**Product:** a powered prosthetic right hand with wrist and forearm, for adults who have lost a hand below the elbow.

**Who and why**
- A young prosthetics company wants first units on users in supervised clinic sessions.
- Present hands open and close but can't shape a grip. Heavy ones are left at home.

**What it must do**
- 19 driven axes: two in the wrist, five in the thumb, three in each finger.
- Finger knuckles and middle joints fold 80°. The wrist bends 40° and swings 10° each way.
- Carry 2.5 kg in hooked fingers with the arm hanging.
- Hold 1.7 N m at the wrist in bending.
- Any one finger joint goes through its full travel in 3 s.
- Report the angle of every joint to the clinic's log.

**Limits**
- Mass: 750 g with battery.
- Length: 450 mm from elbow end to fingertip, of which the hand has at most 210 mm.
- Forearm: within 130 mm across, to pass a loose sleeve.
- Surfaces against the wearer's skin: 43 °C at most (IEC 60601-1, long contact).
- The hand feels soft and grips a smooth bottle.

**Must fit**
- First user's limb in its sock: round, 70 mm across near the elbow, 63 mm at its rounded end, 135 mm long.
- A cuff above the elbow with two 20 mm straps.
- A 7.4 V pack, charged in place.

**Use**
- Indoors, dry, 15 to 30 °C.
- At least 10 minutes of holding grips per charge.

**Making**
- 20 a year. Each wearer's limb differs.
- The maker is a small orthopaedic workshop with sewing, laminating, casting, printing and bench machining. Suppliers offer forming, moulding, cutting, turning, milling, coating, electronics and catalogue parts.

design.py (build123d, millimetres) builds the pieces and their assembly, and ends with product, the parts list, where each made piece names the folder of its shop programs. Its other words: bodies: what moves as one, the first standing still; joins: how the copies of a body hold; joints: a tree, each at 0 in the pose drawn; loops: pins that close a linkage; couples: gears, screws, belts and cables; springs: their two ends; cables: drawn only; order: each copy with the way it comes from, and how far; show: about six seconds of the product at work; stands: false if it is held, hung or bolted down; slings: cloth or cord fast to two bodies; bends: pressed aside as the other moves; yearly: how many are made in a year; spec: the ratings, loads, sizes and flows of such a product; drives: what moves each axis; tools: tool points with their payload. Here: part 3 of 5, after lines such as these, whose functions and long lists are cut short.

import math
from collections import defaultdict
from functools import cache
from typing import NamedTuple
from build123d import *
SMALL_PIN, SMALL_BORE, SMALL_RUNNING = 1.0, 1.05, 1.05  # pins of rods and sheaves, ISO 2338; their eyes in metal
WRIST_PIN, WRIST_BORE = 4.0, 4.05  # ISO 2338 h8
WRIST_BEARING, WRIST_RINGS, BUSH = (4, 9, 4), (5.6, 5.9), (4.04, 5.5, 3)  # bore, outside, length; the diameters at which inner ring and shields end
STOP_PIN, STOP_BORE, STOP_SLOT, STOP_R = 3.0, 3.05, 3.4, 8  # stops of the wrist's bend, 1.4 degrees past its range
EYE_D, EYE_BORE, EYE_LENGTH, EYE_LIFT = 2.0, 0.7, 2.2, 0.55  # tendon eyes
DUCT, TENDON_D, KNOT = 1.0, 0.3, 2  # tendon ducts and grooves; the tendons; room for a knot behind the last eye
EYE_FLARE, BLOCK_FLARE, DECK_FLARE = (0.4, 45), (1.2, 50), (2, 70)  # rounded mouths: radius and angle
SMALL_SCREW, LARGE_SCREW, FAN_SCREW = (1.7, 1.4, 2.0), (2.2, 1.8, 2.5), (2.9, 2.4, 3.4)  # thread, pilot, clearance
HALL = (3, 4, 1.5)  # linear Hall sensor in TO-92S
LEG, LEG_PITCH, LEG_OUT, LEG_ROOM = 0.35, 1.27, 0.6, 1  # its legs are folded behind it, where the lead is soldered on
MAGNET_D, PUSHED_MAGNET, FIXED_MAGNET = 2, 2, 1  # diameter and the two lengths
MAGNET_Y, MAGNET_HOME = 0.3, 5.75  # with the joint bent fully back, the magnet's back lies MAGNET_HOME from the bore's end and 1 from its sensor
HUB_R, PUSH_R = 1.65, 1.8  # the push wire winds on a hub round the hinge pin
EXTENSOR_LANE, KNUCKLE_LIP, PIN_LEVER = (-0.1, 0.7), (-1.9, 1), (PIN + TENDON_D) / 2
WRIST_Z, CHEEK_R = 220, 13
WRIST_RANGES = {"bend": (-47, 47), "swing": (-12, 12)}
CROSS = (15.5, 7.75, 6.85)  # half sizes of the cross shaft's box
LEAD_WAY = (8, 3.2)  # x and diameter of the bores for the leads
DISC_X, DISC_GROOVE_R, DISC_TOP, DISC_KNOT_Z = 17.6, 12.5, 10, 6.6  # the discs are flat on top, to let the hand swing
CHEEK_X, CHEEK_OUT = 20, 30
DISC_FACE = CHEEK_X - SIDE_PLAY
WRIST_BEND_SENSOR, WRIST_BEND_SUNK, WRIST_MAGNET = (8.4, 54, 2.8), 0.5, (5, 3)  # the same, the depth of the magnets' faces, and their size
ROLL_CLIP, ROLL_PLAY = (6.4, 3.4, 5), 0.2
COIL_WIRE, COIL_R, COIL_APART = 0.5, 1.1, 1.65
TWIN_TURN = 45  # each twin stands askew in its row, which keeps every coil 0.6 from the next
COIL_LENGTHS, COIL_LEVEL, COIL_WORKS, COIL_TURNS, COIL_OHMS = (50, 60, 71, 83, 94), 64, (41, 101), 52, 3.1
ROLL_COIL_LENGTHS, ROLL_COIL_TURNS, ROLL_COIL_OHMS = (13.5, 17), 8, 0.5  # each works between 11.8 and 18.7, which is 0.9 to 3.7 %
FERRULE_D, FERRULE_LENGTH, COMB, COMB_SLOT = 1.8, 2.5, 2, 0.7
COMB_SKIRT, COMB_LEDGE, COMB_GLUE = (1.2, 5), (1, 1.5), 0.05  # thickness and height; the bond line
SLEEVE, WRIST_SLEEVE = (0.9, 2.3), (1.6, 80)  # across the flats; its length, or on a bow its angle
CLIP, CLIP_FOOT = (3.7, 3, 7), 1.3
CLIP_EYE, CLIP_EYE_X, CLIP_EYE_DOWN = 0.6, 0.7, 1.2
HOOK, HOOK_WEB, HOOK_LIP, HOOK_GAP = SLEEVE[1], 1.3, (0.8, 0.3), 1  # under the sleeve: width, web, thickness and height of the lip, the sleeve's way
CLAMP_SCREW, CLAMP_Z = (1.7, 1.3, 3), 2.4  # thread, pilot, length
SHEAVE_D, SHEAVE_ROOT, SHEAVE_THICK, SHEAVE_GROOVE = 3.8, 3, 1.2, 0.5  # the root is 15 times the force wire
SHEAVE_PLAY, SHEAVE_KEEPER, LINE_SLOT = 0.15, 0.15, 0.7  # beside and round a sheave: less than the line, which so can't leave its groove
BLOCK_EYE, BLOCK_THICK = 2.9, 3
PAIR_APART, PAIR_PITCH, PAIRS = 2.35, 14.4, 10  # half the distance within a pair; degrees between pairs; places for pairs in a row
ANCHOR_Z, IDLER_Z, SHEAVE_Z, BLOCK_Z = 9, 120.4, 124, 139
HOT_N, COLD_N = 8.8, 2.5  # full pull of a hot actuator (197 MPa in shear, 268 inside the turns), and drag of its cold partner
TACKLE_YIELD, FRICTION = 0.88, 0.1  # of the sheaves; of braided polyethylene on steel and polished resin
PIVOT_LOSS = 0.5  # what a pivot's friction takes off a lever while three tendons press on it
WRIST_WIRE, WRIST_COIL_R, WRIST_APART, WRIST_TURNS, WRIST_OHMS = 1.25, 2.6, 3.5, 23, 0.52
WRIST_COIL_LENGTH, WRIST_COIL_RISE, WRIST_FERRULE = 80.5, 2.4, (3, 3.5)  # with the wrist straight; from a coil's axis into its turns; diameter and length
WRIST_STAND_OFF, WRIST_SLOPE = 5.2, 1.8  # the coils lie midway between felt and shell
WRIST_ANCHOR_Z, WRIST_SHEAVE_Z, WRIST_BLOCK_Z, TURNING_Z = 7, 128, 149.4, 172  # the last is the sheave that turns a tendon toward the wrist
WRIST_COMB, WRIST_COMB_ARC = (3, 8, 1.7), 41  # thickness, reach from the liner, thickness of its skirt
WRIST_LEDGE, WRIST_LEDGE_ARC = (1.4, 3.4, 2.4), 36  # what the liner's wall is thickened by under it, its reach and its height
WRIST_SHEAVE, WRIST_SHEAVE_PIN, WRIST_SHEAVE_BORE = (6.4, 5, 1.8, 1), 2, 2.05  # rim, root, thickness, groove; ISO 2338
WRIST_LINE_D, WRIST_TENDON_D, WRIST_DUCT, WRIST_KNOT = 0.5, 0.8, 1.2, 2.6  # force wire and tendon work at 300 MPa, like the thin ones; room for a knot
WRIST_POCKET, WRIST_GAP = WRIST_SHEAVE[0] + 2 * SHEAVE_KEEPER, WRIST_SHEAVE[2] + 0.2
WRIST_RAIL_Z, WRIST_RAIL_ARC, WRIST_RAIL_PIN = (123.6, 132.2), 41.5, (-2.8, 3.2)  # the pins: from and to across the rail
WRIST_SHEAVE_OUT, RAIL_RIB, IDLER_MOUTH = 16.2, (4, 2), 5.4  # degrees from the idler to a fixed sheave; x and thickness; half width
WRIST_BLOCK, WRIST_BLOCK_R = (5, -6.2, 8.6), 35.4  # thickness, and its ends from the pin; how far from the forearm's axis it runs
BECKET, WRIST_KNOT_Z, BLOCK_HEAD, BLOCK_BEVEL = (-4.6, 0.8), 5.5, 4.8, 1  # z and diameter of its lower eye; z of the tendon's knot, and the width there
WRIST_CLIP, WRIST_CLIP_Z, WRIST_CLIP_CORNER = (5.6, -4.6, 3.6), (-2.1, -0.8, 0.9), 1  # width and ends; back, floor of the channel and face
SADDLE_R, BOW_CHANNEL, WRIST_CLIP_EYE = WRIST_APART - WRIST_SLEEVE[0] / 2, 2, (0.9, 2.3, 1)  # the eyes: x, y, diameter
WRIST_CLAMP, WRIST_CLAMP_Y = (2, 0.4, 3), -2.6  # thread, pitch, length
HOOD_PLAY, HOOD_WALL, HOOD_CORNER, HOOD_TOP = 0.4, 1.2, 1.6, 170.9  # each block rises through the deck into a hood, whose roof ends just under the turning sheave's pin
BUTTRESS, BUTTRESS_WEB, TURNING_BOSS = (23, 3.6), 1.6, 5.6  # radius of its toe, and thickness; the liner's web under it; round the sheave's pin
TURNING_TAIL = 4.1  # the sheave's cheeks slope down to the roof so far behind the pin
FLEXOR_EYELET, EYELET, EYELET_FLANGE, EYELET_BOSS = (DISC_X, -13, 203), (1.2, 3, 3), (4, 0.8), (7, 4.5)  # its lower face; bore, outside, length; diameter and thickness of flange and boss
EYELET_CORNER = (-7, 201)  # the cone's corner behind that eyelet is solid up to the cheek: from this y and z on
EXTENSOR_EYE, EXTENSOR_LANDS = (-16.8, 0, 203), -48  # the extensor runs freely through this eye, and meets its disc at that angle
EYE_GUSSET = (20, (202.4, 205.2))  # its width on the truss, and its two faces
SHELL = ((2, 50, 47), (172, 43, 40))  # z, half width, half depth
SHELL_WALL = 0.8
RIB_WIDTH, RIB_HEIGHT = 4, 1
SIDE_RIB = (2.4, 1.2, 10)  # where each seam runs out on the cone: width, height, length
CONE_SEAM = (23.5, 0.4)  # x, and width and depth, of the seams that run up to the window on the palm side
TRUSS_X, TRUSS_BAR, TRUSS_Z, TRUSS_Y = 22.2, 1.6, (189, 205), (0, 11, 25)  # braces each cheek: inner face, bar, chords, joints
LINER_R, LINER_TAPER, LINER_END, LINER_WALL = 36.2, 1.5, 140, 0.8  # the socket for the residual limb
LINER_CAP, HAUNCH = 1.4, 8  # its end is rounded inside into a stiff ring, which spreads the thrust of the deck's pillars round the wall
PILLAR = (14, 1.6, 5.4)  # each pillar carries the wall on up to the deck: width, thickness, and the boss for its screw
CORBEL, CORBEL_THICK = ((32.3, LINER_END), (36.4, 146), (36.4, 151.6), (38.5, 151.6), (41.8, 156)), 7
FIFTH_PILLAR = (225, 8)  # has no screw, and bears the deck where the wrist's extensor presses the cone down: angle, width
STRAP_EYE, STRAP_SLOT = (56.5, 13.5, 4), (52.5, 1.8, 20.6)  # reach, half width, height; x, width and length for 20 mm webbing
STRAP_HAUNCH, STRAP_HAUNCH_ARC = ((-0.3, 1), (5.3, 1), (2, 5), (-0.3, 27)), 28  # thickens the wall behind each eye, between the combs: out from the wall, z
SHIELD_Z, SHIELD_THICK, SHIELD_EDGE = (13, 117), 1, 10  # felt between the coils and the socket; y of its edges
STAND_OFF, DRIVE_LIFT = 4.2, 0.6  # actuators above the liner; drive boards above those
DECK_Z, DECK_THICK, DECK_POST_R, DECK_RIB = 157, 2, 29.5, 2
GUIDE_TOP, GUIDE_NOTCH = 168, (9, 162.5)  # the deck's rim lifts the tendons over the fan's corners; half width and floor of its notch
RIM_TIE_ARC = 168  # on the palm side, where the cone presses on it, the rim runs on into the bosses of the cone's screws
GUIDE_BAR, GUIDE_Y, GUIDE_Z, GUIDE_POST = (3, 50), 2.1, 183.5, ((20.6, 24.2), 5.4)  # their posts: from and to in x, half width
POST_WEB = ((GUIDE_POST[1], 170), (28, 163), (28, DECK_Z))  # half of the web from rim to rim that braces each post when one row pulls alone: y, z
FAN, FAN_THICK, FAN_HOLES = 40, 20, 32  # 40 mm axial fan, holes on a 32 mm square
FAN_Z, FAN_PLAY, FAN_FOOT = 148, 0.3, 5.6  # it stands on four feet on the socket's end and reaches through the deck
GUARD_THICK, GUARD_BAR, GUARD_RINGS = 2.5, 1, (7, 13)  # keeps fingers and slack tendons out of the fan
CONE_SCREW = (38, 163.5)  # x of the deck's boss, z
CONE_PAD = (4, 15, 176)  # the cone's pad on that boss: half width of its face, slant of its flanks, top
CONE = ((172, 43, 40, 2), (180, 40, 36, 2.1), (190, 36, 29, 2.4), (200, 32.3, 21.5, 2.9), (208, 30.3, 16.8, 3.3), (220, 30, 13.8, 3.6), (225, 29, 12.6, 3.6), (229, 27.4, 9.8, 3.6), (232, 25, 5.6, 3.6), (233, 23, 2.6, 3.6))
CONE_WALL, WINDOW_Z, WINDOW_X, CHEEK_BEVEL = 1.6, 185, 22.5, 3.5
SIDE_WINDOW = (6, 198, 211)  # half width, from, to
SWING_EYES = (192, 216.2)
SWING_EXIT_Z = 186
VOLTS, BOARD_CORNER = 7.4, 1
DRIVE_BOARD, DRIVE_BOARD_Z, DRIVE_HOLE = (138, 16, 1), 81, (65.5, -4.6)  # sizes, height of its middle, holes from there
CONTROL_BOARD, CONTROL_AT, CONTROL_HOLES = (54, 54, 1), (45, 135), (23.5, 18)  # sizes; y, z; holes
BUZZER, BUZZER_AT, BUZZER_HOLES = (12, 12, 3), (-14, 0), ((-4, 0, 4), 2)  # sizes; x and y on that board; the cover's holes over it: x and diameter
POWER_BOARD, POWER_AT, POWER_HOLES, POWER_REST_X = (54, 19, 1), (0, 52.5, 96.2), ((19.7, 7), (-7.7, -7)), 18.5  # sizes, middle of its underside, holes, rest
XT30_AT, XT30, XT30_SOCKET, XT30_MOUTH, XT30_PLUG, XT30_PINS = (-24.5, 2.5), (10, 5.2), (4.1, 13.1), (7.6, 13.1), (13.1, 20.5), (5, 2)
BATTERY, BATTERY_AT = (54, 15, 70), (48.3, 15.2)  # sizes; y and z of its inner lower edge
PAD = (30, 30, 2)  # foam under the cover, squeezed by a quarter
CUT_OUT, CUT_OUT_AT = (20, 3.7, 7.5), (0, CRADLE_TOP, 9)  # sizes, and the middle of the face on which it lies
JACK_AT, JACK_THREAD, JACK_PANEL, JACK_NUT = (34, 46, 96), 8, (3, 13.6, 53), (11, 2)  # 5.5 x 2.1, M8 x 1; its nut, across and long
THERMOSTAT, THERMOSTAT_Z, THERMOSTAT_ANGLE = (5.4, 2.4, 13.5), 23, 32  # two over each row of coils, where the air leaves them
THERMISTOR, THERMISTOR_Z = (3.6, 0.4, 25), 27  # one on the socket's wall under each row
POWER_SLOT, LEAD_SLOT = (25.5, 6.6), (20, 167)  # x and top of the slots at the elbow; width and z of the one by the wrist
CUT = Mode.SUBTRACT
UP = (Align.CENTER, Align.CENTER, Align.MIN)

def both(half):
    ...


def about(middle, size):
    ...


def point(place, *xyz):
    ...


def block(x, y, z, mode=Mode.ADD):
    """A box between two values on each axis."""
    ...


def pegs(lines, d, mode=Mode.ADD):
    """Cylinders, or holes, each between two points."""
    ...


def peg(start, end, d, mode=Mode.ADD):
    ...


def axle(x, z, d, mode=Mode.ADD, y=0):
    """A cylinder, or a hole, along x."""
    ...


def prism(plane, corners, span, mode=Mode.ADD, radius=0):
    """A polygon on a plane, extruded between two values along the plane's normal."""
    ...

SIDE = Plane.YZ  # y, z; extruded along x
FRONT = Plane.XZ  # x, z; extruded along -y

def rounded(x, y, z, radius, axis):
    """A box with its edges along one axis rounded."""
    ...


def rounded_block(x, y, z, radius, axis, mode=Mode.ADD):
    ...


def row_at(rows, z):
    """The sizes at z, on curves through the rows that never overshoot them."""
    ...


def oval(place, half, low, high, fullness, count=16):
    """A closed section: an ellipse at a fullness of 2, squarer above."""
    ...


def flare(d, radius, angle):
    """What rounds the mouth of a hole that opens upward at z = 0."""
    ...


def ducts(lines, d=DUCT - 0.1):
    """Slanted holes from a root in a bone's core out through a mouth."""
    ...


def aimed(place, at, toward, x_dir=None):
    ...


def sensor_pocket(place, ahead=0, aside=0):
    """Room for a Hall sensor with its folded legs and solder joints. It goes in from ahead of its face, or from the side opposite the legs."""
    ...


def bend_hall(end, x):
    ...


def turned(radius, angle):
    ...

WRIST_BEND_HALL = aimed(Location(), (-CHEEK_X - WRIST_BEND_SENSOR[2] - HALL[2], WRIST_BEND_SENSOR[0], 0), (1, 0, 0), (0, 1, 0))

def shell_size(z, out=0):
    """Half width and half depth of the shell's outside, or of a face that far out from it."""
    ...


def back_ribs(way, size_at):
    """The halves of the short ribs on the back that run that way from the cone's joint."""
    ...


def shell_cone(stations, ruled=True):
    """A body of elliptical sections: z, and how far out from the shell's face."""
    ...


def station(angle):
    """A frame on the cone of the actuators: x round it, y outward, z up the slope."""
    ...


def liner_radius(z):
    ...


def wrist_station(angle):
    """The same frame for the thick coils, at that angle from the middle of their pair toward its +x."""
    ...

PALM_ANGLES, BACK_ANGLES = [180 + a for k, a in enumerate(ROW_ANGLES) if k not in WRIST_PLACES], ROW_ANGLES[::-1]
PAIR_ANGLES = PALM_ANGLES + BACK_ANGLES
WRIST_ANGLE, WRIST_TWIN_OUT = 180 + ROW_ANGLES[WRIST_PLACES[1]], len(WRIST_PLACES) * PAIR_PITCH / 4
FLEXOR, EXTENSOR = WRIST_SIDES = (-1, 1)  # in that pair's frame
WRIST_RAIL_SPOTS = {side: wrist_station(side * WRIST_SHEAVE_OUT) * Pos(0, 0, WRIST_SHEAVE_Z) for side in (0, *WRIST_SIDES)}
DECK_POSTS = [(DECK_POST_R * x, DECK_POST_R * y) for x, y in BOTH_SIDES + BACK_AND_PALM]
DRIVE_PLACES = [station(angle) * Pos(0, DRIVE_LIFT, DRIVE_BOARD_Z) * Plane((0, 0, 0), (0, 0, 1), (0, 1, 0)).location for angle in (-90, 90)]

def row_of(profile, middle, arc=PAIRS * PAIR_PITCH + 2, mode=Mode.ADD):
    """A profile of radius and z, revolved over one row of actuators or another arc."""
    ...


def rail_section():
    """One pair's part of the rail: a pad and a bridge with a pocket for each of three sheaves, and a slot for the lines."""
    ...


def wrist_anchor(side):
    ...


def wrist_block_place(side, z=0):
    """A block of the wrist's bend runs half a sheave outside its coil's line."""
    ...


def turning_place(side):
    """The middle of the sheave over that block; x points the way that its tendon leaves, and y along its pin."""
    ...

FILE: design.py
@cache
def wrist_rail():
    """Holds the idler and the two fixed sheaves of the wrist's bend; two ribs lead their pull into the ring at the socket's end."""
    (low, high), (rib_x, rib) = WRIST_RAIL_Z, RAIL_RIB
    front_at = [LINER_R + WRIST_STAND_OFF + WRIST_BLOCK[0] / 2 - z * math.tan(math.radians(WRIST_SLOPE)) for z in WRIST_RAIL_Z]
    with BuildPart() as part:
        row_of([(liner_radius(low) - 0.3, low), (front_at[0], low), (front_at[1], high), (liner_radius(high) - 0.3, high)], WRIST_ANGLE + 90, WRIST_RAIL_ARC)
        outline = [(liner_radius(high) - 0.7, high - 1), (front_at[1] - 0.7, high - 1), (liner_radius(LINER_END), LINER_END), (liner_radius(LINER_END) - 0.7, LINER_END)]
        for x in both(rib_x):
            prism(SIDE.rotated((0, 0, WRIST_ANGLE)), outline, about(x, rib))
        for side, place in WRIST_RAIL_SPOTS.items():
            half, down = WRIST_POCKET / 2, low - WRIST_SHEAVE_Z - 0.1
            if side:
                mouth = [(-side * half, 0), (-side * half, 2 * half), (2 * side * half, 2 * half), (2 * side * half, -0.7 * half), (0, -0.7 * half)]
                peg(*(point(wrist_station(side * WRIST_TWIN_OUT), 0, 0, z) for z in (low - 1, high + 1)), WRIST_DUCT, CUT)
            else:
                mouth = [(-half, 0), (half, 0), (IDLER_MOUTH, down), (-IDLER_MOUTH, down)]
            prism(Plane(place * FRONT.location), mouth, both(WRIST_GAP / 2), CUT)
            with Locations(place):
                peg((0, -WRIST_GAP / 2, 0), (0, WRIST_GAP / 2, 0), WRIST_POCKET, CUT)
                peg((0, WRIST_RAIL_PIN[0] - 0.3, 0), (0, WRIST_RAIL_PIN[1], 0), WRIST_SHEAVE_BORE, CUT)
    return part.part


@cache
def make_liner():
    """The socket, which also takes the pull of the actuators between their comb and the rail of sheaves."""
    rim, top = SHELL[0][0], LINER_END
    with BuildPart() as part:
        add(shell_cone([(0, 0), (rim, 0)]))
        add(shell_cone([(rim, -SHELL_WALL - 0.1), (rim + 1.2, -SHELL_WALL - 0.1)]))  # a lip locates the shell
        add(shell_cone([(rim - 0.6, -SHELL_WALL - 1), (rim + 2, -SHELL_WALL - 1)]), mode=CUT)
        (reach, half, height), (x, width, length) = STRAP_EYE, STRAP_SLOT
        for side in (1, -1):  # the wearer's elbow cuff is strapped to these eyes, which hold the arm on and keep it from turning
            rounded_block((side * (LINER_R - 3), side * reach), both(half), (0, rim), 2, Axis.Z)
            rounded_block((side * (x - width / 2), side * reach), both(half), (0, height), 2, Axis.Z)
            block(about(side * x, width), both(length / 2), (0, height), CUT)
        with BuildSketch(Plane.XZ):
            Polygon((0, 0), (LINER_R + 2, 0), (LINER_R + 2, 1), (liner_radius(3), 3), (liner_radius(top), top), (0, top), align=None)
        revolve(axis=Axis.Z)
        for middle in (0, 180):
            row_of([(liner_radius(level) + out, level) for out, level in STRAP_HAUNCH], middle, STRAP_HAUNCH_ARC)
        width, thick, boss = PILLAR
        face = liner_radius(top) - 0.1
        for middle, across in (*((angle, width) for angle in range(0, 360, 90)), FIFTH_PILLAR):
            row_of([(face, top), (face, DECK_Z), (face - thick, DECK_Z), (face - thick, top)], middle, math.degrees(across / face))
        for side in (1, -1):
            prism(FRONT, [(side * x, z) for x, z in ((DECK_POST_R, top), *CORBEL, (CORBEL[-1][0], DECK_Z), (DECK_POST_R, DECK_Z))], both(CORBEL_THICK / 2))
        pegs([((x, y, top), (x, y, DECK_Z)) for x, y in DECK_POSTS], boss)
        pegs([((x, y, DECK_Z - 6), (x, y, DECK_Z)) for x, y in DECK_POSTS], LARGE_SCREW[1], CUT)
        pegs([((x, y, top), (x, y, FAN_Z)) for x, y in FAN_SPOTS], FAN_FOOT)
        pegs([((x, y, top + 0.2), (x, y, FAN_Z)) for x, y in FAN_SPOTS], FAN_SCREW[1], CUT)
        with Locations(*DRIVE_PLACES):
            pegs([((x, y, -STAND_OFF - DRIVE_LIFT - 0.8), (x, y, 0)) for x, y in DRIVE_HOLES], 4.2)
            pegs([((x, y, -STAND_OFF - DRIVE_LIFT + 0.4), (x, y, 0)) for x, y in DRIVE_HOLES], SMALL_SCREW[1], CUT)
        z = ANCHOR_Z + COMB
        for middle in (90, 270):  # the combs bear under these ledges
            row_of([(liner_radius(z) - 0.3, z), (liner_radius(z) + COMB_LEDGE[0], z), (liner_radius(z) + COMB_LEDGE[0], z + 0.7), (liner_radius(z) - 0.3, z + COMB_LEDGE[1])], middle)
        (thick, reach, height), z = WRIST_LEDGE, WRIST_ANCHOR_Z + WRIST_COMB[0]
        ledge = ((-0.3, 1), (thick, 1), (thick, z), (reach, z), (reach, z + height / 2), (thick, z + height), (-0.3, z + height))
        row_of([(liner_radius(level) + out, level) for out, level in ledge], WRIST_ANGLE + 90, WRIST_LEDGE_ARC)
        add([station(angle) * rail_section() for angle in PAIR_ANGLES])
        add(wrist_rail())
        with Locations(*map(wrist_block_place, WRIST_SIDES)):  # a web under each of the deck's buttresses
            block(both(BUTTRESS_WEB / 2), (BUTTRESS[0] - WRIST_BLOCK_R, face - 0.2 - WRIST_BLOCK_R), (top, DECK_Z))
        with BuildSketch(Plane.XZ) as socket:
            Polygon((0, -1), (LINER_R + 1.4, -1), (liner_radius(2) - LINER_WALL, 2), (liner_radius(top) - LINER_WALL, top - LINER_CAP), (0, top - LINER_CAP), align=None)
            fillet(socket.vertices().group_by(Axis.Y)[-1].sort_by(Axis.X)[-1], HAUNCH)
            fillet(socket.vertices().filter_by_position(Axis.Y, 1, 3), 4)
        revolve(axis=Axis.Z, mode=CUT)
    return part.part


def anchor_place(angle, side):
    return station(angle) * Pos(side * PAIR_APART, 0, ANCHOR_Z)


TWIN = Rot(0, 0, TWIN_TURN)


def comb_slots(places, width, thick):
    """Each wire lies at the end of a slot that is open outward."""
    with Locations(*(place * Pos(0, -width / 2, thick / 2) for place in places)):
        Box(width, 5, thick + 1, align=(Align.CENTER, Align.MIN, Align.CENTER), mode=CUT)


def comb(middle, angles):
    """Holds the ferrules of one row of actuators, so that no hot wire touches the resin."""
    (thick, height), top = COMB_SKIRT, ANCHOR_Z + COMB
    wall, tip = liner_radius(ANCHOR_Z) + COMB_GLUE, liner_radius(ANCHOR_Z) + STAND_OFF + 2.4
    foot = liner_radius(ANCHOR_Z - height) + COMB_GLUE
    row_of([(foot, ANCHOR_Z - height), (foot + thick, ANCHOR_Z - height), (wall + thick, ANCHOR_Z - 1), (wall + thick + 0.9, ANCHOR_Z - 0.05), (tip, ANCHOR_Z + 0.06), (tip, top), (liner_radius(top) + COMB_GLUE, top)], middle)
    wires = [turned(t, TWIN_TURN) for t in both(COIL_APART)]
    comb_slots([anchor_place(a, side) * Pos(x, y, 0) for a in angles for side in (1, -1) for x, y in wires], COMB_SLOT, COMB)


@cache
def make_anchor_comb():
    with BuildPart() as part:
        comb(90, BACK_ANGLES)
    return part.part


@cache
def make_palm_comb():
    """The palm side's comb is stouter where it holds the coils of the wrist's bend."""
    (thick, reach, skirt), z, wall = WRIST_COMB, WRIST_ANCHOR_Z, WRIST_LEDGE[0] + COMB_GLUE
    foot, slope = ANCHOR_Z - COMB_SKIRT[1], math.tan(math.radians(WRIST_SLOPE))
    seat = [(out, z + (out - WRIST_STAND_OFF) * slope) for out in (wall + skirt, reach)]
    stout = [(wall + skirt, foot), *seat, (reach, z + thick), (COMB_GLUE + 0.2, z + thick), (COMB_GLUE + 0.2, foot)]
    room = [(-1, 0), (wall, 0), (wall, z + thick), (reach + 1, z + thick), (reach + 1, 2 * z), (-1, 2 * z)]
    with BuildPart() as part:
        comb(270, PALM_ANGLES)
        row_of([(liner_radius(level) + out, level) for out, level in stout], WRIST_ANGLE + 90, WRIST_COMB_ARC + 2.6)
        row_of([(liner_radius(level) + out, level) for out, level in room], WRIST_ANGLE + 90, WRIST_COMB_ARC, CUT)
        comb_slots([wrist_anchor(side) * Pos(x, 0, 0) for side in WRIST_SIDES for x in both(WRIST_APART)], WRIST_WIRE + 0.25, thick)
    return part.part


def liner_cone(out):
    low, high = SHIELD_Z
    return Solid.make_cone(liner_radius(low) + out, liner_radius(high) + out, high - low, Plane.XY.offset(low))


@cache
def make_heat_shield():
    """Lies on the socket's wall under a row of coils. It is aramid felt"""
    with BuildPart() as part:
        add(liner_cone(SHIELD_THICK + 0.05))
        add(liner_cone(0.05), mode=CUT)
        block(both(50), (-50, SHIELD_EDGE), (0, LINER_END), CUT)
    return part.part


def block_place(angle, side, z):
    """A moving block hangs plumb under its hole in the deck."""
    hole = point(station(angle), side * PAIR_APART, 0, DECK_Z - 7)
    return Pos(hole.X, hole.Y, z) * Rot(0, 0, angle)


def deck_mouth(angle, side):
    """Where that hole opens on the deck's rim, or in the notch that the leads pass on the back."""
    hole = block_place(angle, side, 0).position
    return hole + (0, 0, GUIDE_NOTCH[1] if abs(hole.X) < GUIDE_NOTCH[0] and hole.Y > 0 else GUIDE_TOP)


SKIRT = (-SHELL_WALL - 0.1, -SHELL_WALL - 1.1)  # faces of the cone's skirt, from the shell's
FAN_SPOTS = [(x, y) for x in both(FAN_HOLES / 2) for y in both(FAN_HOLES / 2)]
DECK_TOP = DECK_Z + DECK_THICK


def block_hood(side):
    """Shuts a block of the wrist's bend in against the cone's skirt, and carries its turning sheave on a buttress."""
    place, turning, (thick, _, head) = wrist_block_place(side), turning_place(side), WRIST_BLOCK
    half, back, toe = WRIST_SHEAVE[0] / 2 + HOOD_PLAY, -thick / 2 - HOOD_PLAY, BUTTRESS[0] - WRIST_BLOCK_R
    hood = place * rounded(both(half + HOOD_WALL), (back - HOOD_WALL, thick), (DECK_Z, HOOD_TOP), HOOD_CORNER, Axis.Z)
    add(hood & shell_cone([(DECK_Z, SKIRT[1] - 0.2), (HOOD_TOP, SKIRT[1] - 0.4)]))
    prism(Plane(place * SIDE.location), [(back, DECK_Z), (back, HOOD_TOP), (back - 3.5, HOOD_TOP), (toe, DECK_TOP + 2), (toe, DECK_Z)], both(BUTTRESS[1] / 2))
    boss, roof = TURNING_BOSS / 2, HOOD_TOP - TURNING_Z
    tail = [(-boss, roof - 1), (-TURNING_TAIL, roof - 1), (-TURNING_TAIL, roof), turned(boss, 135)]
    prism(Plane(turning * FRONT.location), [*tail, (boss, 0), (boss, -4), (0, -9), (-boss, -9)], both(thick / 2))
    with Locations(turning):
        peg((0, -thick / 2, 0), (0, thick / 2, 0), TURNING_BOSS)
        block(both(WRIST_POCKET / 2 + 0.2), both(WRIST_GAP / 2), both(WRIST_POCKET / 2), CUT)
        peg((0, -thick, 0), (0, thick, 0), WRIST_SHEAVE_BORE, CUT)
    with Locations(place):
        block(both(half), (back, 2 * thick), (DECK_Z, WRIST_BLOCK_Z + head + math.radians(WRIST_RANGES["bend"][1]) * DISC_GROOVE_R + 0.6), CUT)


@cache
def make_deck():
    """Carries the cone, shuts the air gap round the fan, and guides each tendon from its block toward the wrist."""
    guide = liner_radius(DECK_Z - 7) + STAND_OFF
    with BuildPart() as part:
        add(shell_cone([(DECK_Z, SKIRT[0]), (DECK_TOP, SKIRT[0])]))
        for middle in (90, 270):
            row_of([(guide - 1.6, DECK_Z), (guide + 1.4, DECK_Z), (guide + 1.4, GUIDE_TOP), (guide - 2, GUIDE_TOP), (guide - 2, GUIDE_TOP - 1), (guide - 1.6, GUIDE_TOP - 2)], middle)
        block(both(GUIDE_NOTCH[0]), (0, 50), (GUIDE_NOTCH[1], GUIDE_TOP), CUT)
        beam = [(guide - 2, GUIDE_TOP), (guide + 1, GUIDE_TOP), (guide + 1, HOOD_TOP), (guide - 2, HOOD_TOP)]
        row_of(beam, WRIST_ANGLE + 90, 2 * WRIST_SHEAVE_OUT)
        x, z = CONE_SCREW
        row_of([(guide - 1.6, DECK_Z), (guide + 1.4, DECK_Z), (guide + 1.4, z + 2.8), (guide - 1.6, z + 2.8)], 270, RIM_TIE_ARC)
        for side in WRIST_SIDES:
            block_hood(side)
        for side in (1, -1):
            rounded_block([side * end for end in GUIDE_POST[0]], both(GUIDE_POST[1]), (DECK_Z, GUIDE_Z + 3.4), 1.7, Axis.Z)
            prism(SIDE, [*POST_WEB, *((-a, b) for a, b in POST_WEB[::-1])], about(side * sum(GUIDE_POST[0]) / 2, DECK_RIB))
            block((side * (x - 6), side * x), both(2.8), (DECK_Z, z + 2.8))
            for y in both(2.8 + DECK_RIB / 2):  # ribs lead the pull of a hanging load past the post's screw
                corners = ((FAN / 2 + 0.5, DECK_Z), (FAN / 2 + 0.5, DECK_TOP + 1), (x - 6, z + 2.8), (x - 0.3, z + 2.8), (x - 0.3, DECK_Z))
                prism(FRONT, [(side * a, b) for a, b in corners], about(y, DECK_RIB))
            axle((side * (x - 7), side * x), z, LARGE_SCREW[1], CUT)
        pegs([((-25, y, GUIDE_Z), (25, y, GUIDE_Z)) for y in both(GUIDE_Y)], STOP_BORE, CUT)
        rounded_block(both(FAN / 2 + FAN_PLAY), both(FAN / 2 + FAN_PLAY), (DECK_Z, DECK_TOP), 3.5 + FAN_PLAY, Axis.Z, CUT)
        for x, y in DECK_POSTS:
            peg((x, y, DECK_Z), (x, y, DECK_TOP), LARGE_SCREW[2], CUT)
        mouths = [deck_mouth(angle, side) for angle in PAIR_ANGLES for side in (1, -1)]
        pegs([((mouth.X, mouth.Y, DECK_Z), mouth) for mouth in mouths], DUCT, CUT)
        add([Pos(mouth) * flare(DUCT, *DECK_FLARE) for mouth in mouths], mode=CUT)
        peg((-37.6, 7.5, DECK_Z), (-37.6, 7.5, DECK_TOP), 3, CUT)  # switched leads of the roll actuators
    return part.part


@cache
def make_fan_guard():
    with BuildPart() as part:
        with BuildSketch() as outline:
            RectangleRounded(FAN, FAN, 3.5)
            Circle(FAN / 2 - 1, mode=CUT)
            for radius in GUARD_RINGS[::-1]:
                Circle(radius + GUARD_BAR / 2)
                Circle(radius - GUARD_BAR / 2, mode=CUT)
            for angle in both(45):
                Rectangle(FAN, GUARD_BAR, rotation=angle)
            with Locations(*FAN_SPOTS):
                Circle(FAN_SCREW[2] / 2, mode=CUT)
        extrude(outline.sketch, GUARD_THICK)
    return part.part


def cone_body(rows, wall=0, step=4.5):
    low, high = rows[0][0], min(rows[-1][0], WRIST_Z)
    count = round((high - low) / step)
    levels = [low + (high - low) * k / count for k in range(count + 1)] + [r[0] for r in rows if r[0] > high]
    return Solid.make_loft([oval(Pos(0, 0, z), a - wall, wall - b, b - wall, n, 24) for z in levels for a, b, n in [row_at(rows, z)]])


def cone_depth(x, z):
    a, b, n = row_at(CONE, z)
    return b * (1 - (x / a) ** n) ** (1 / n)


def truss(side):
    """Two chords and four braces from wall to wall, behind the edge of the windows."""
    (low, high), x = TRUSS_Z, TRUSS_X + TRUSS_BAR
    wall = [(cone_depth(x, z) - CONE_WALL / 2, z) for z in range(low - 1, high + 2, 3)]
    joints = [Vector(y, z) for y, z in zip(TRUSS_Y, (low, high, low))]
    with BuildSketch(SIDE.offset(side * TRUSS_X), mode=Mode.PRIVATE) as bars:
        for a, b in zip(joints, joints[1:]):
            with Locations((a + b) / 2):
                Rectangle((b - a).length, TRUSS_BAR, rotation=math.degrees(math.atan2((b - a).Y, (b - a).X)))
        mirror(about=Plane.YZ)
        with Locations((0, low), (0, high)):
            Rectangle(3 * TRUSS_Y[-1], TRUSS_BAR)
        Polygon(*wall, *((-y, z) for y, z in wall[::-1]), align=None, mode=Mode.INTERSECT)
    extrude(bars.sketch, TRUSS_BAR, dir=(side, 0, 0))


def cheek_eye(z, side):
    return [Vector(side * (row_at(CONE, z + dz)[0] + 0.9), 0, z + dz) for dz in both(1.2)]

def extensor_eye():
    """Its two ends, on the straight run of the tendon."""
    along = (Vector(-DISC_X, *turned(DISC_GROOVE_R, EXTENSOR_LANDS)) + (0, 0, WRIST_Z) - EXTENSOR_EYE).normalized()
    return [Vector(EXTENSOR_EYE) + along * end for end in both(EYE_LENGTH / 2)]


def bend_eyes():
    """A shelf on one cheek's solid corner carries the flexor's eyelet, and a gusset on the other's truss the extensor's eye."""
    (x, y, z), (boss, height) = FLEXOR_EYELET, EYELET_BOSS
    across, along = turned(boss / 2, 120)
    prism(Plane.XY, [(x + across, y + along), (CHEEK_X + 1, EYELET_CORNER[0]), (CHEEK_X + 1, y), (x, y)], (z, z + height))
    peg((x, y, z), (x, y, z + height), boss)
    peg((x, y, z), (x, y, z + height), EYELET[1] + 0.1, CUT)
    peg(*extensor_eye(), 3.4)
    root, heights = EYE_GUSSET
    gusset = [(EXTENSOR_EYE[0] - 0.6, EYE_LENGTH / 2), (-TRUSS_X - TRUSS_BAR / 2, root / 2)]
    prism(Plane.XY, [*gusset, *((x, -y) for x, y in gusset[::-1])], heights)
    ducts([extensor_eye(), extensor_eye()[::-1]], 2 * WRIST_TENDON_D)


@cache
def screw_pad():
    """Takes one of the cone's two screws, and runs out into the skirt on both sides and into the wall above."""
    x, (half, slant, top), outside = CONE_SCREW[0], CONE_PAD, shell_size(DECK_TOP)[0]
    flank = [(x, half), (outside, half + (outside - x) / math.tan(math.radians(slant)))]
    with BuildPart() as part:
        prism(Plane.XY, [*flank, *((a, -b) for a, b in flank[::-1])], (DECK_TOP, top))
        add(shell_cone([(DECK_TOP, SKIRT[1] + 0.5), (CONE[0][0], SKIRT[1] + 0.5), (top, SKIRT[1] - 0.5)]), mode=Mode.INTERSECT)
    return part.part


WRIST_BEND_LEAD = [point(WRIST_BEND_HALL, -1.5, 0, -0.4) + (0, 0, z) for z in (SIDE_WINDOW[2] - 3, WRIST_Z)]


@cache
def make_wrist_cone():
    """Narrows from the shell to two cheeks that carry the cross shaft; its windows let the air in."""
    low = CONE[0][0]
    with BuildPart() as part:
        add(cone_body(CONE))
        for way in (1, -1):
            prism(SIDE, [(0, low), *((way * (row_at(CONE, z)[1] + RIB_HEIGHT), z) for z in (low, 177, 181, WINDOW_Z + 1)), (0, WINDOW_Z + 1)], both(RIB_WIDTH / 2))
        width, height, length = SIDE_RIB
        rib = [(CONE[0][1] + height, low), (CONE[0][1] + height, low + 1.5), (row_at(CONE, low + length)[0] - 0.2, low + length)]
        prism(FRONT, [*rib, *((-x, z) for x, z in rib[::-1])], both(width / 2))
        back_ribs(1, lambda z: row_at(CONE, z))
        x, size = CONE_SEAM
        seam = [(size - cone_depth(x, z), z) for z in range(low, WINDOW_Z + 6, 3)]
        for side in (1, -1):
            prism(SIDE, [*seam, (-50, seam[-1][1]), (-50, low)], about(side * x, size), CUT)
        hollow = cone_body([(low + 1.5, *row_at(CONE, low + 1.5)), *CONE[1:4], (SIDE_WINDOW[2] + 1, *row_at(CONE, SIDE_WINDOW[2] + 1))], CONE_WALL + 0.4)
        corner = Pos(0, *EYELET_CORNER) * Box(40, 40, 40, align=(Align.MIN, Align.MAX, Align.MIN), mode=Mode.PRIVATE)
        add(hollow - corner, mode=CUT)
        add(shell_cone([(DECK_TOP, SKIRT[0]), (low, SKIRT[0])]))
        add(shell_cone([(DECK_TOP - 1, SKIRT[1]), (low - 1.5, SKIRT[1]), (low + 2, SKIRT[1] - 1.6)]), mode=CUT)
        x, z = CONE_SCREW
        with PolarLocations(0, 2):
            add(screw_pad())
        for side in (1, -1):
            axle((side * (x + 1.4), side * 50), z, 4.8, CUT)
            axle((side * (x - 1), side * 50), z, LARGE_SCREW[2], CUT)
        block(both(LEAD_SLOT[0] / 2), (30, 50), about(LEAD_SLOT[1], 3), CUT)
        window = [(WINDOW_X, WINDOW_Z), (CHEEK_X, 203), (CHEEK_X, 240)]
        prism(FRONT, [*window, *((-x, z) for x, z in window[::-1])], both(50), CUT, radius=3)
        bevel = [(CHEEK_X - 1, CHEEK_R - CHEEK_BEVEL - 1), (CHEEK_X + 6, CHEEK_R - CHEEK_BEVEL + 6)]
        for angle in (-44, -22, 0, 22, 44):  # room for the hand to swing at any bend
            prism(Plane(Pos(0, 0, WRIST_Z) * Rot(angle + 90, 0, 0)), [*bevel, *((-x, z) for x, z in bevel[::-1])], both(16), CUT)
        rounded_block(both(50), both(SIDE_WINDOW[0]), (SIDE_WINDOW[1], SIDE_WINDOW[2] - 0.5), 2, Axis.X, CUT)
        lugs = [cheek_eye(z, side) for z in SWING_EYES for side in (1, -1)]
        pegs(lugs, 3.6)
        pegs(lugs, DUCT, CUT)
        for side in (1, -1):
            truss(side)
            peg((side * 33, 0, SWING_EXIT_Z - 2), (side * 39, 0, SWING_EXIT_Z + 2), 2, CUT)
            axle((0, side * 40), WRIST_Z, STOP_BORE, CUT, side * STOP_R)
            axle((side * (DISC_FACE + 0.05), side * CHEEK_X), WRIST_Z, WRIST_RINGS[0] - 0.2)  # bears on the inner ring alone
        bend_eyes()
        axle(both(40), WRIST_Z, WRIST_BORE, CUT)
        sensor_pocket(Pos(0, 0, WRIST_Z) * WRIST_BEND_HALL, WRIST_BEND_SENSOR[2] + 0.1)
        peg(*WRIST_BEND_LEAD, 1.2, CUT)
    return part.part


# ================================================================ tackle
def sheave(rim, root, thick, groove, bore):
    """Its axis is z; the line runs in its groove."""
    with BuildPart() as part:
        with BuildSketch(Plane.XZ):
            with Locations((bore / 2, 0)):
                Rectangle((rim - bore) / 2, thick, align=(Align.MIN, Align.CENTER))
            with Locations((root / 2, 0)):
                Rectangle(1, groove, align=(Align.MIN, Align.CENTER), mode=CUT)
        revolve(axis=Axis.Z)
    return part.part


@cache
def make_sheave():
    return sheave(SHEAVE_D, SHEAVE_ROOT, SHEAVE_THICK, SHEAVE_GROOVE, SMALL_RUNNING)


@cache
def make_wrist_sheave():
    return sheave(*WRIST_SHEAVE, WRIST_SHEAVE_BORE)


@cache
def make_moving_block():
    """A frame round one sheave: the tendon is tied to its upper eye, the force wire to its lower."""
    with BuildPart() as part:
        with BuildSketch(FRONT):
            SlotCenterToCenter(2 * BLOCK_EYE, 2, rotation=90)
            Circle(SHEAVE_D / 2)
            Circle(SMALL_BORE / 2, mode=CUT)
            with Locations((0, BLOCK_EYE), (0, -BLOCK_EYE)):
                Circle(0.25, mode=CUT)
        extrude(amount=BLOCK_THICK / 2, both=True)
        block(both(SHEAVE_D), both((SHEAVE_THICK + SHEAVE_PLAY) / 2), both(SHEAVE_D / 2 + SHEAVE_KEEPER), CUT)
    return part.part


@cache
def make_wrist_block():
    """The tendon is knotted in its head, and the force wire tied to its lower eye; bevels lead it into the deck."""
    thick, low, high = WRIST_BLOCK
    with BuildPart() as part:
        with BuildSketch(FRONT):
            with Locations((0, (low + high) / 2)):
                Rectangle(BLOCK_HEAD, high - low)
            Circle(WRIST_SHEAVE[0] / 2)
        extrude(amount=thick / 2, both=True)
        foot, *_, head = part.faces().sort_by(Axis.Z)
        chamfer([*foot.edges(), *head.edges()], BLOCK_BEVEL)
        for z, d in ((0, WRIST_SHEAVE_BORE), BECKET, (WRIST_KNOT_Z, WRIST_KNOT)):
            peg((0, -thick, z), (0, thick, z), d, CUT)
        peg((0, 0, WRIST_KNOT_Z), (0, 0, high), DUCT, CUT)
        block(both(WRIST_POCKET), both(WRIST_GAP / 2), both(WRIST_POCKET / 2), CUT)
    return part.part


def hooked_clip(size, turn):
    """An actuator's insulating end piece, hooked under the spring's sleeve at z = 0."""
    (width, thick, length), (lip, rise), seat = size, HOOK_LIP, -SLEEVE[0] / 2
    top, roof, half = length - CLIP_FOOT, seat + rise + HOOK_GAP, HOOK_GAP / 2
    rounded_block(both(width / 2), both(thick / 2), (roof, top), 0.4, Axis.Z)
    back = -half - HOOK_WEB
    hook = [(back, -CLIP_FOOT), (half + lip, -CLIP_FOOT), (half + lip, seat + rise), (half, seat + rise), (half, seat), (-half, seat), (-half, roof), (back, roof)]
    prism(SIDE.rotated((0, 0, turn)), hook, both(HOOK / 2))
    rounded_block(both(width / 2), both(thick / 2), (-CLIP_FOOT, top), 0.4, Axis.Z, Mode.INTERSECT)
    for x in both(CLIP_EYE_X):
        peg((x, -thick, top - CLIP_EYE_DOWN), (x, thick, top - CLIP_EYE_DOWN), CLIP_EYE, CUT)


@cache
def make_actuator_clip():
    with BuildPart() as part:
        hooked_clip(CLIP, TWIN_TURN)
        peg((0, -CLIP[1], CLAMP_Z), (0, CLIP[1], CLAMP_Z), CLAMP_SCREW[1], CUT)
    return part.part


@cache
def make_roll_clip():
    with BuildPart() as part:
        hooked_clip(ROLL_CLIP, 0)
    return part.part


@cache
def make_wrist_clip():
    """y runs along the pull from the crown of the wire's bow, which lies in a channel round a saddle. The force wire crosses the channel to its screw, and keeps the bow in."""
    (width, low, high), (back, floor, face) = WRIST_CLIP, WRIST_CLIP_Z
    with BuildPart() as part:
        with BuildSketch(Plane.XY.offset(back)):
            with Locations((0, (low + high) / 2)):
                RectangleRounded(width, high - low, WRIST_CLIP_CORNER)
        extrude(amount=face - back)
        with BuildSketch(Plane.XY.offset(floor)), Locations((0, -WRIST_APART)):
            Circle(SADDLE_R + BOW_CHANNEL)
            Circle(SADDLE_R, mode=CUT)
        extrude(amount=face - floor, mode=CUT)
        x, y, d = WRIST_CLIP_EYE
        with Locations((x, y, face), (-x, y, face)):
            Hole(d / 2)
        with Locations((0, WRIST_CLAMP_Y, face)):
            Hole(WRIST_CLAMP[0] / 2)
    return part.part


# ================================================================ circuit boards
def board(size, holes):
    with BuildPart() as part:
        with BuildSketch():
            RectangleRounded(size[0], size[1], BOARD_CORNER)
            with Locations(*holes):
                Circle(SMALL_SCREW[2] / 2, mode=CUT)
        extrude(amount=size[2])
    return part.part


DRIVE_HOLES = [(side * DRIVE_HOLE[0], side * DRIVE_HOLE[1]) for side in (1, -1)]
CONTROL_SPOTS = [(x, y) for x in both(CONTROL_HOLES[0]) for y in both(CONTROL_HOLES[1])]


@cache
def make_drive_board():
    return board(DRIVE_BOARD, DRIVE_HOLES)


@cache
def make_control_board():
    return board(CONTROL_BOARD, CONTROL_SPOTS)


@cache
def make_power_board():
    return board(POWER_BOARD, POWER_HOLES)


# ================================================================ bought pieces
def twin_coil(length, turns):
    """One wire: up a coil, across under the clip, and down a second coil; a ferrule on each end bears under the comb at z = 0."""
    low, high = COMB + 1.2, length - 2.4
    pitch = (high - low) / turns
    edges = []
    for side in (-1, 1):
        x = side * COIL_APART
        helix = [Edge.make_helix(pitch, pitch, COIL_R, center=(x, 0, low + k * pitch)) for k in range(turns)]
        tail = Edge.make_line((x, 0, -0.5), (x, 0, low - 1.2))
        neck = Edge.make_line((x, 0, high + 1.2), (x, 0, length - 0.4))
        ends = [Edge.make_spline([a @ 1, b @ 0], [a % 1, b % 0]) for a, b in ((tail, helix[0]), (helix[-1], neck))]
        edges += [tail, ends[0], *helix, ends[1], neck, Edge.make_tangent_arc(neck @ 1, (0, 0, 1), (x - side * 0.4, 0, length))]
    path = Wire([*edges, Edge.make_line((0.4 - COIL_APART, 0, length), (COIL_APART - 0.4, 0, length))])
    with BuildPart() as part:
        with BuildSketch(Plane(path @ 0, z_dir=path % 0)):
            RegularPolygon(COIL_WIRE / 2, 4)
        sweep(path=path)
        with Locations(*((x, 0, -FERRULE_LENGTH) for x in both(COIL_APART))):
            Cylinder(FERRULE_D / 2, FERRULE_LENGTH, align=UP)
    return part.part


@cache
def make_actuator_spring(length):
    return twin_coil(length, COIL_TURNS)


@cache
def make_roll_spring(k):
    return twin_coil(ROLL_COIL_LENGTHS[k], ROLL_COIL_TURNS)


@cache
def make_wrist_spring():
    """The same in thick wire, with a round bow from coil to coil."""
    low, high = WRIST_COMB[0] + 0.2 + WRIST_COIL_RISE, WRIST_COIL_LENGTH - WRIST_APART - WRIST_COIL_RISE
    pitch, x = (high - low) / WRIST_TURNS, WRIST_APART
    helix = [Edge.make_helix(pitch, pitch, WRIST_COIL_R, center=(x, 0, low + k * pitch)) for k in range(WRIST_TURNS)]
    tail = Edge.make_line((x, 0, -0.5), (x, 0, low - WRIST_COIL_RISE))
    bow = Edge.make_tangent_arc((x, 0, high + WRIST_COIL_RISE), (0, 0, 1), (0, 0, WRIST_COIL_LENGTH))
    ends = [Edge.make_spline([a @ 1, b @ 0], [a % 1, b % 0]) for a, b in ((tail, helix[0]), (helix[-1], bow))]
    half = [tail, ends[0], *helix, ends[1], bow]
    path = Wire([*half, *(edge.rotate(Axis.Z, 180) for edge in half)])
    with BuildPart() as part:
        with BuildSketch(Plane(path @ 0, z_dir=path % 0)):
            RegularPolygon(WRIST_WIRE / 2, 8)
        sweep(path=path)
        with Locations(*((at, 0, -WRIST_FERRULE[1]) for at in both(x))):
            Cylinder(WRIST_FERRULE[0] / 2, WRIST_FERRULE[1], align=UP)
    return part.part


@cache
def make_sleeve():
    flats, length = SLEEVE
    with BuildPart() as part:
        with BuildSketch(Plane.YZ):
            Rectangle(flats, flats)
            Circle(COIL_WIRE / 2, mode=CUT)
        extrude(amount=length / 2, both=True)
    return part.part


@cache
def make_wrist_sleeve():
    """Bent with the bow, whose crown is at the origin."""
    flats, angle = WRIST_SLEEVE
    with BuildPart() as part:
        with BuildSketch(Plane.YZ.rotated((0, 0, -angle / 2))), Locations((WRIST_APART, 0)):
            Rectangle(flats, flats)
            Circle(WRIST_WIRE / 2, mode=CUT)
        revolve(axis=Axis.Z, revolution_arc=angle)
    return part.part.moved(Pos(0, -WRIST_APART, 0))


@cache
def make_eyelet():
    """Its flange bears at z = 0; the bore is polished and flares to both ends."""
    (bore, outside, length), (flange, thick) = EYELET, EYELET_FLANGE
    mouth = outside / 2 - 0.3
    with BuildPart() as part:
        with BuildSketch(Plane.XZ):
            with BuildLine():
                way = ThreePointArc((mouth, -thick), (bore / 2, (length - thick) / 2), (mouth, length))
                Polyline(way @ 1, (outside / 2, length), (outside / 2, 0), (flange / 2, 0), (flange / 2, -thick), way @ 0)
            make_face()
        revolve(axis=Axis.Z)
    return part.part


@cache
def make_bearing_ring(inner, outer, length):
    with BuildPart() as part:
        Cylinder(outer / 2, length, align=UP)
        Cylinder(inner / 2, length, align=UP, mode=CUT)
        chamfer(part.edges().filter_by(GeomType.CIRCLE), 0.1)
    return part.part


@cache
def make_dowel(d, length):
    with BuildPart() as part:
        Cylinder(d / 2, length, align=UP)
        chamfer(part.edges().filter_by(GeomType.CIRCLE), d / 10)
    return part.part


@cache
def make_magnet(d, length):
    with BuildPart() as part:
        Cylinder(d / 2, length, align=UP)
        chamfer(part.edges().filter_by(GeomType.CIRCLE), 0.15)
    return part.part


@cache
def make_hall_sensor():
    with BuildPart() as part:
        Box(*HALL, align=UP)
        chamfer(part.faces().sort_by(Axis.Z)[-1].edges().filter_by(Axis.X), 0.5)
        root, out, back = -HALL[0] / 2, -HALL[0] / 2 - LEG_OUT, -0.6
        leg = [(root, 0.5), (out + LEG, 0.5), (out + LEG, back + LEG), (0.5, back + LEG), (0.5, back), (out, back), (out, 0.5 + LEG), (root, 0.5 + LEG)]
        for y in (-LEG_PITCH, 0, LEG_PITCH):
            prism(FRONT, leg, about(y, LEG))
    return part.part


@cache
def make_screw(d, length, head, height, tip):
    """A pan head screw with a cross recess; a tapping screw has a long tip."""
    with BuildPart() as part:
        with BuildSketch(Plane.XZ):
            Polygon((0, -length), (d * 0.1 if tip > d / 2 else d * 0.38, -length), (d / 2, tip - length), (d / 2, 0), (head / 2, 0), (head / 2, height * 0.5), (head * 0.44, height * 0.8), (head * 0.32, height), (0, height), align=None)
        revolve(axis=Axis.Z)
        with Locations(Pos(0, 0, height), Pos(0, 0, height) * Rot(0, 0, 90)):
            Box(head * 0.5, head * 0.12, height, mode=CUT)
    return part.part


@cache
def make_nut(d, flats, thick):
    with BuildPart() as part:
        with BuildSketch():
            RegularPolygon(flats / 2, 6, major_radius=False, rotation=90)
            Circle(d / 2, mode=CUT)
        extrude(amount=thick)
    return part.part


@cache
def make_fan():
    with BuildPart() as part:
        rounded_block(both(FAN / 2), both(FAN / 2), (0, FAN_THICK), 3.5, Axis.Z)
        peg((0, 0, 0), (0, 0, FAN_THICK), FAN - 2, CUT)
        for x, y in FAN_SPOTS:
            peg((x, y, 0), (x, y, FAN_THICK), FAN_SCREW[2], CUT)
        peg((0, 0, 0), (0, 0, FAN_THICK - 0.8), 18)
        with PolarLocations(14, 4):
            Box(11.5, 1.6, 1.2, align=UP)
        with Locations(*(Rot(0, 0, k * 360 / 7) * Pos(13, 0, FAN_THICK / 2 + 2) * Rot(50, 0, 0) for k in range(7))):
            Box(10, 14, 0.7)
    return part.part


@cache
def make_battery():
    with BuildPart() as part:
        Box(*BATTERY, align=(Align.CENTER, Align.MIN, Align.MIN))
        fillet(part.edges().filter_by(Axis.Z), 4)
    return part.part


LYING = (Align.CENTER, Align.MIN, Align.CENTER)


def xt30_body(span, wall=0, mode=Mode.ADD):
    """x runs from the socket's pins to the plug, and z up from the board."""
    rounded_block(span, both(XT30[0] / 2 - wall), (wall, XT30[1] - wall), 1.2 - wall, Axis.X, mode)


XT30_CONTACTS = [[(x, y, XT30[1] / 2) for x in (-1, XT30_MOUTH[1] - 0.5)] for y in both(XT30_PINS[0] / 2)]


@cache
def make_battery_socket():
    with BuildPart() as part:
        xt30_body(XT30_SOCKET)
        xt30_body(XT30_MOUTH, 0.6, CUT)
        pegs(XT30_CONTACTS, XT30_PINS[1])
        pegs([((0, y, 0), (0, y, XT30[1] / 2)) for y in both(XT30_PINS[0] / 2)], 1.6)
    return part.part


@cache
def make_battery_plug():
    """On the pack's leads; the socket's slotted pins spring in its bores."""
    with BuildPart() as part:
        xt30_body(XT30_PLUG)
        xt30_body(XT30_MOUTH, 0.7)
        pegs(XT30_CONTACTS, XT30_PINS[1] - 0.02, CUT)
    return part.part


@cache
def make_cut_out():
    with BuildPart() as part:
        Box(*CUT_OUT, align=LYING)
        fillet(part.edges().filter_by(Axis.X), 1)
    return part.part


@cache
def make_buzzer():
    with BuildPart() as part:
        Box(*BUZZER, align=UP)
        peg((0, 0, 1), (0, 0, BUZZER[2]), 2, CUT)
    return part.part


@cache
def make_thermostat():
    with BuildPart() as part:
        Box(*THERMOSTAT, align=LYING)
        fillet(part.edges().filter_by(Axis.Z), 0.6)
    return part.part


@cache
def make_thermistor():
    with BuildPart() as part:
        Box(*THERMISTOR, align=LYING)
    return part.part


@cache
def make_jack():
    with BuildPart() as part:
        for low, high, d in ((-13, -8, 6.5), (-8, 0, JACK_THREAD), (0, 2, 10)):
            peg((0, 0, low), (0, 0, high), d)
        peg((0, 0, -7.5), (0, 0, 2), 5.7, CUT)
        peg((0, 0, -7.5), (0, 0, 1), 2)
    return part.part


@cache
def make_battery_pad():
    with BuildPart() as part:
        Box(*PAD, align=UP)
    return part.part


@cache
def make_switch():
    with BuildPart() as part:
        block(both(10.5), both(7.5), (0, 2))
        block(both(9.5), both(6.35), (-11, 0))
        prism(FRONT, [(-8.3, 2), (8.3, 2), (8.3, 5.09), (0, 3.3), (-8.3, 3.08)], both(5))
        for x in both(3.5):
            block(about(x, 0.8), both(2.4), (-17.1, -11))
    return part.part


# ================================================================ layout
HAND = Pos(0, 0, WRIST_Z)
WORLD = Location()
PLACES, BODIES = defaultdict(list), defaultdict(list, forearm=[])
JOINS, JOINTS, LOOPS, COUPLES, SPRINGS, DRIVES, CABLES, SLINGS, BENDS = ([] for _ in range(9))
TENDON = (TENDON_D, "#8d8f8c cord")  # braided polyethylene
FORCE_WIRE = (0.2, "#8a2b2b cord")  # braided liquid-crystal polymer, which bears heat and running over sheaves
WRIST_TENDON, WRIST_LINE = (WRIST_TENDON_D, TENDON[1]), (WRIST_LINE_D, FORCE_WIRE[1])
PUSH_WIRE = (0.3, "blackened steel")
SENSOR_LEAD, DATA_LEAD = (0.4, "#55504c plastic"), (1.2, "grey plastic")
HEATER_LEAD, PLUS_LEAD, MINUS_LEAD, BUS_LEAD = (0.6, "white plastic"), (0.6, "red plastic"), (0.6, "black plastic"), (0.9, "red plastic")
BEND_RADIUS = 3.2  # of any line, in its diameters
SPEEDS = {"bend": 45, "swing": 25, "PIP": 50, "roll": 5, "MCP": 25, "IP": 40}  # one axis at a time
WRIST_SPEED = 20  # from cold: 75 W take a thick coil through its stroke in about 4.5 s


def numbers(vector):
    return [round(v, 4) + 0.0 for v in vector]


def way(place, *xyz):
    return point(place, *xyz) - place.position


def fit(piece, place, body, glued_to=None):
    """Places one more copy of a piece and gives its name."""
    PLACES[piece].append(place)
    name = f"{piece}-{len(PLACES[piece])}"
    BODIES[body].append(name)
    if glued_to:
        JOINS.append([name, glued_to, "glue"])
    return name


def put(copies, place=None, toward=(0, 0, 1), travel=20):
    """A step of the assembly; the copies come from that side."""
    step = {"put": [copies] if isinstance(copies, str) else copies}
    return step if place is None else {**step, "from": numbers(way(place, *toward).normalized()), "travel": travel}


def group(name, steps, *coming):
    return [{"group": name, "steps": steps}, put("@" + name, *coming)]


def pin(d, length, place, middle, toward, body, host):
    """A dowel, glued in its host; gives its step."""
    start = Vector(middle) - Vector(toward) * (length / 2)
    return put(fit(f"Pin {d:g}x{length:g}", aimed(place, start, toward), body, host), place, toward, length + 8)


def hooked_on(name, actuator, clip, twin, *coming):
    """A clip is hooked onto its spring's sleeve and kept there by a drop of epoxy, and they go in together; gives the steps."""
    path = [numbers(way(twin, 0, 0, -HOOK_LIP[1] - 0.05)), numbers(way(twin, 0, -6, 0))]
    return group(name, [put(actuator), {"put": [clip], "path": path}], *coming)


def screw(piece, place, at, toward, body="forearm"):
    return fit(piece, aimed(place, at, toward), body)


def hinge(name, on, moves, place, axis, limits=None, pose=0):
    JOINTS.append({"name": name, "type": "hinge", "on": on, "moves": moves, "at": numbers(place.position), "axis": numbers(way(place, *axis))})
    if limits:
        JOINTS[-1]["range"] = [limit - pose for limit in limits]


def follower(name, kind, on, place, axis, leader, ratio, **how):
    """A body that a line moves by so many mm for each degree, or mm, of a joint."""
    JOINTS.append({"name": name, "type": kind, "on": on, "moves": name, "at": numbers(place.position), "axis": numbers(way(place, *axis)), "range": sorted(round(ratio * a, 3) for a in limits_of(leader))})
    COUPLES.append({"follows": name, "drive": leader, "ratio": round(ratio, 5), **how})


def on(body, place, *spots):
    return [(body, point(place, *spot)) for spot in spots]


def legs_and_turns(route):
    legs = [b[1] - a[1] for a, b in zip(route, route[1:])]
    return legs, [math.radians(a.get_angle(b)) for a, b in zip(legs, legs[1:])]


def cable(kind, route):
    """A line that is taut between the points of its route and rounded at each of them; two bends share the leg between them."""
    d, finish = kind
    legs, turns = legs_and_turns(route)
    wanted = [0, *(max(BEND_RADIUS * d * math.tan(min(turn, 2.6) / 2), 0.2) for turn in turns), 0]
    shares = [min(1, 0.98 * leg.length / (a + b)) for leg, a, b in zip(legs, wanted, wanted[1:])]
    through = [(*route[0], legs[0])]
    for k, ((body, at), before, after) in enumerate(zip(route[1:], legs, legs[1:])):
        if turns[k] < 0.03:
            through.append((body, at, after))
            continue
        back = wanted[k + 1] * min(shares[k : k + 2])
        through += [(body, at - before.normalized() * back, before), (body, at + after.normalized() * back, after)]
    through.append((*route[-1], legs[-1]))
    CABLES.append({"d": d, "finish": finish, "through": [[body, numbers(at), numbers(leg.normalized())] for body, at, leg in through]})


class Axle(NamedTuple):
    """A driven axis: the link that its tendons pull, their mean lever, their routes from the deck on, the one for a rising angle first, and the digit's joints that they pass."""

    drum: str
    radius: float
    tendons: list
    passed: tuple = ()


def furthest(joints):
    """The sum of the angles by which these joints can leave the pose as drawn, in radians."""
    return sum(math.radians(max(map(abs, limits_of(joint)))) for joint in joints)


def drive(joint, by, lever, routes, speed, tackle=1, sheaves=1, passed=(), hot=HOT_N, cold=COLD_N):
    """Rated is what the weaker of the two actuators moves against its cold partner, its pivot and each turn that its tendon slides round,
    with every joint on the way fully bent; peak is what it holds."""
    sliding = [route[: [body for body, _ in route].index(route[-1][0]) + 1] for route in routes]
    kept = sheaves * math.exp(-FRICTION * (max(sum(legs_and_turns(route)[1]) for route in sliding) + furthest(passed)))
    rated, peak = (round(tackle * moment / 1000, 3) for moment in ((hot - cold) * kept * (lever - PIVOT_LOSS), hot * sheaves * lever))
    DRIVES.append({"joint": joint, "by": by, "rated": rated, "peak": peak, "speed": speed})  # names one of the two opposed actuators


AXLES, SENSOR_LEADS, SKIN_STEPS = {}, defaultdict(list), []
X, Y, Z = (1, 0, 0), (0, 1, 0), (0, 0, 1)
LANES = {"Little": (-6, 0), "Ring": (-3.4, 0), "Middle": (1, 0.5), "Index": (4.6, 2.2), "Thumb": (5.6, -1.7)}  # in the carpal block's neck
SOLDERED = (-1, 0, -0.8)  # where a lead lies on a Hall sensor's legs
CORE = [(-0.65, -0.75), (0.05, 0.2), (-1.05, -0.85), (-0.2, 0.55), (-0.6, 0.8), (-1.1, 0.75), (-0.85, 0.35), (-1.7, 0)]  # two pairs of tendons and four leads in a bone's core
# The first seven of them in a knuckle: x and y at its bend pin, and at its swing pin
KNUCKLE_LANES = [((-0.75, -PIN_LEVER), (-1.2, -0.6)), ((0.45, PIN_LEVER), (1.2, 1.1)), ((-1.1, -PIN_LEVER), (-1.35, -0.3)), ((0.1, PIN_LEVER), (1.2, 0.7)),
                 ((-0.3, 1.9), (-1.3, 1.3)), ((-1.1, 1.9), (-1.3, 0.4)), ((-0.7, 1.9), (-1.3, 0.85))]


def limits_of(joint):
    return next(j["range"] for j in JOINTS if j["name"] == joint)


def unwound(joint):
    """How far a push wire runs back as its joint goes from the pose as drawn to full extension."""
    return PUSH_R * math.radians(limits_of(joint)[0])


def through_wrist(digit, k):
    """A digit's first eight lines are tendons, and pass the throat; the others are leads."""
    x, y = LANES[digit]
    if k >= 8:
        return through_lead_way(1 if digit in ("Index", "Thumb") else -1, x * 50 + k * 70)
    across, deep = (k % 4 - 1.5) * 0.3, k // 4 * 0.6 - 0.3
    return on("cross", HAND, (x * 0.26 + across, deep, 0)) + on("palm", HAND, (x + across, y + deep, 10))


def through_lead_way(side, angle):
    """A lead passes beside the tendons, with a bight for the wrist's range, and through one of the cross shaft's bores."""
    x, y = turned(0.9, angle)
    middle = side * LEAD_WAY[0] + x
    return (on("forearm", HAND, (side * 13 + x, 6 + y, -17)) + on("cross", HAND, (middle, y, -CROSS[2] - 1.5), (middle, y, CROSS[2]))
            + on("palm", HAND, (middle, y, 14)))

def bend_sensor(joint, bone, body, place, end, x, wire, aside=0):
    """Hall sensor, pushed magnet and push wire of one bend; gives the steps, and the sensor's terminal."""
    hall, magnet_body = bend_hall(end, x), f"{joint} magnet"
    z = end - MAGNET_HOME - unwound(joint)
    seat = place * Pos(x, MAGNET_Y, z)
    magnet = fit("Pushed magnet", seat, magnet_body)
    follower(magnet_body, "slide", body, seat, Z, joint, math.radians(PUSH_R), cable=True)
    cable(PUSH_WIRE, on(magnet_body, seat, (aside, 0, PUSHED_MAGNET)) + wire)
    sensor, terminal = fit("Hall sensor", place * hall, body, bone), point(hall, *SOLDERED)
    return [{"put": [magnet], "path": [numbers(way(place, 0, 0, hall.position.Z + 0.2 - z)), numbers(way(place, 10, 0, 0))]}, put(sensor, place, X, 10)], (terminal.X, terminal.Z)


def seated(piece, places, body, host, travel=5):
    """Magnets or sensors, each glued into its seat from ahead of its face; gives the steps."""
    return [put(fit(piece, place, body, host), place, Z, travel) for place in places]


def covers(bone, copy, body, place, sides=(1, -1)):
    return [put(fit(bone.cover, aimed(place, (side * bone.seat, 0, bone.cover_z), (side, 0, 0), Z), body, copy), place, (side, 0, 0), 8) for side in sides]
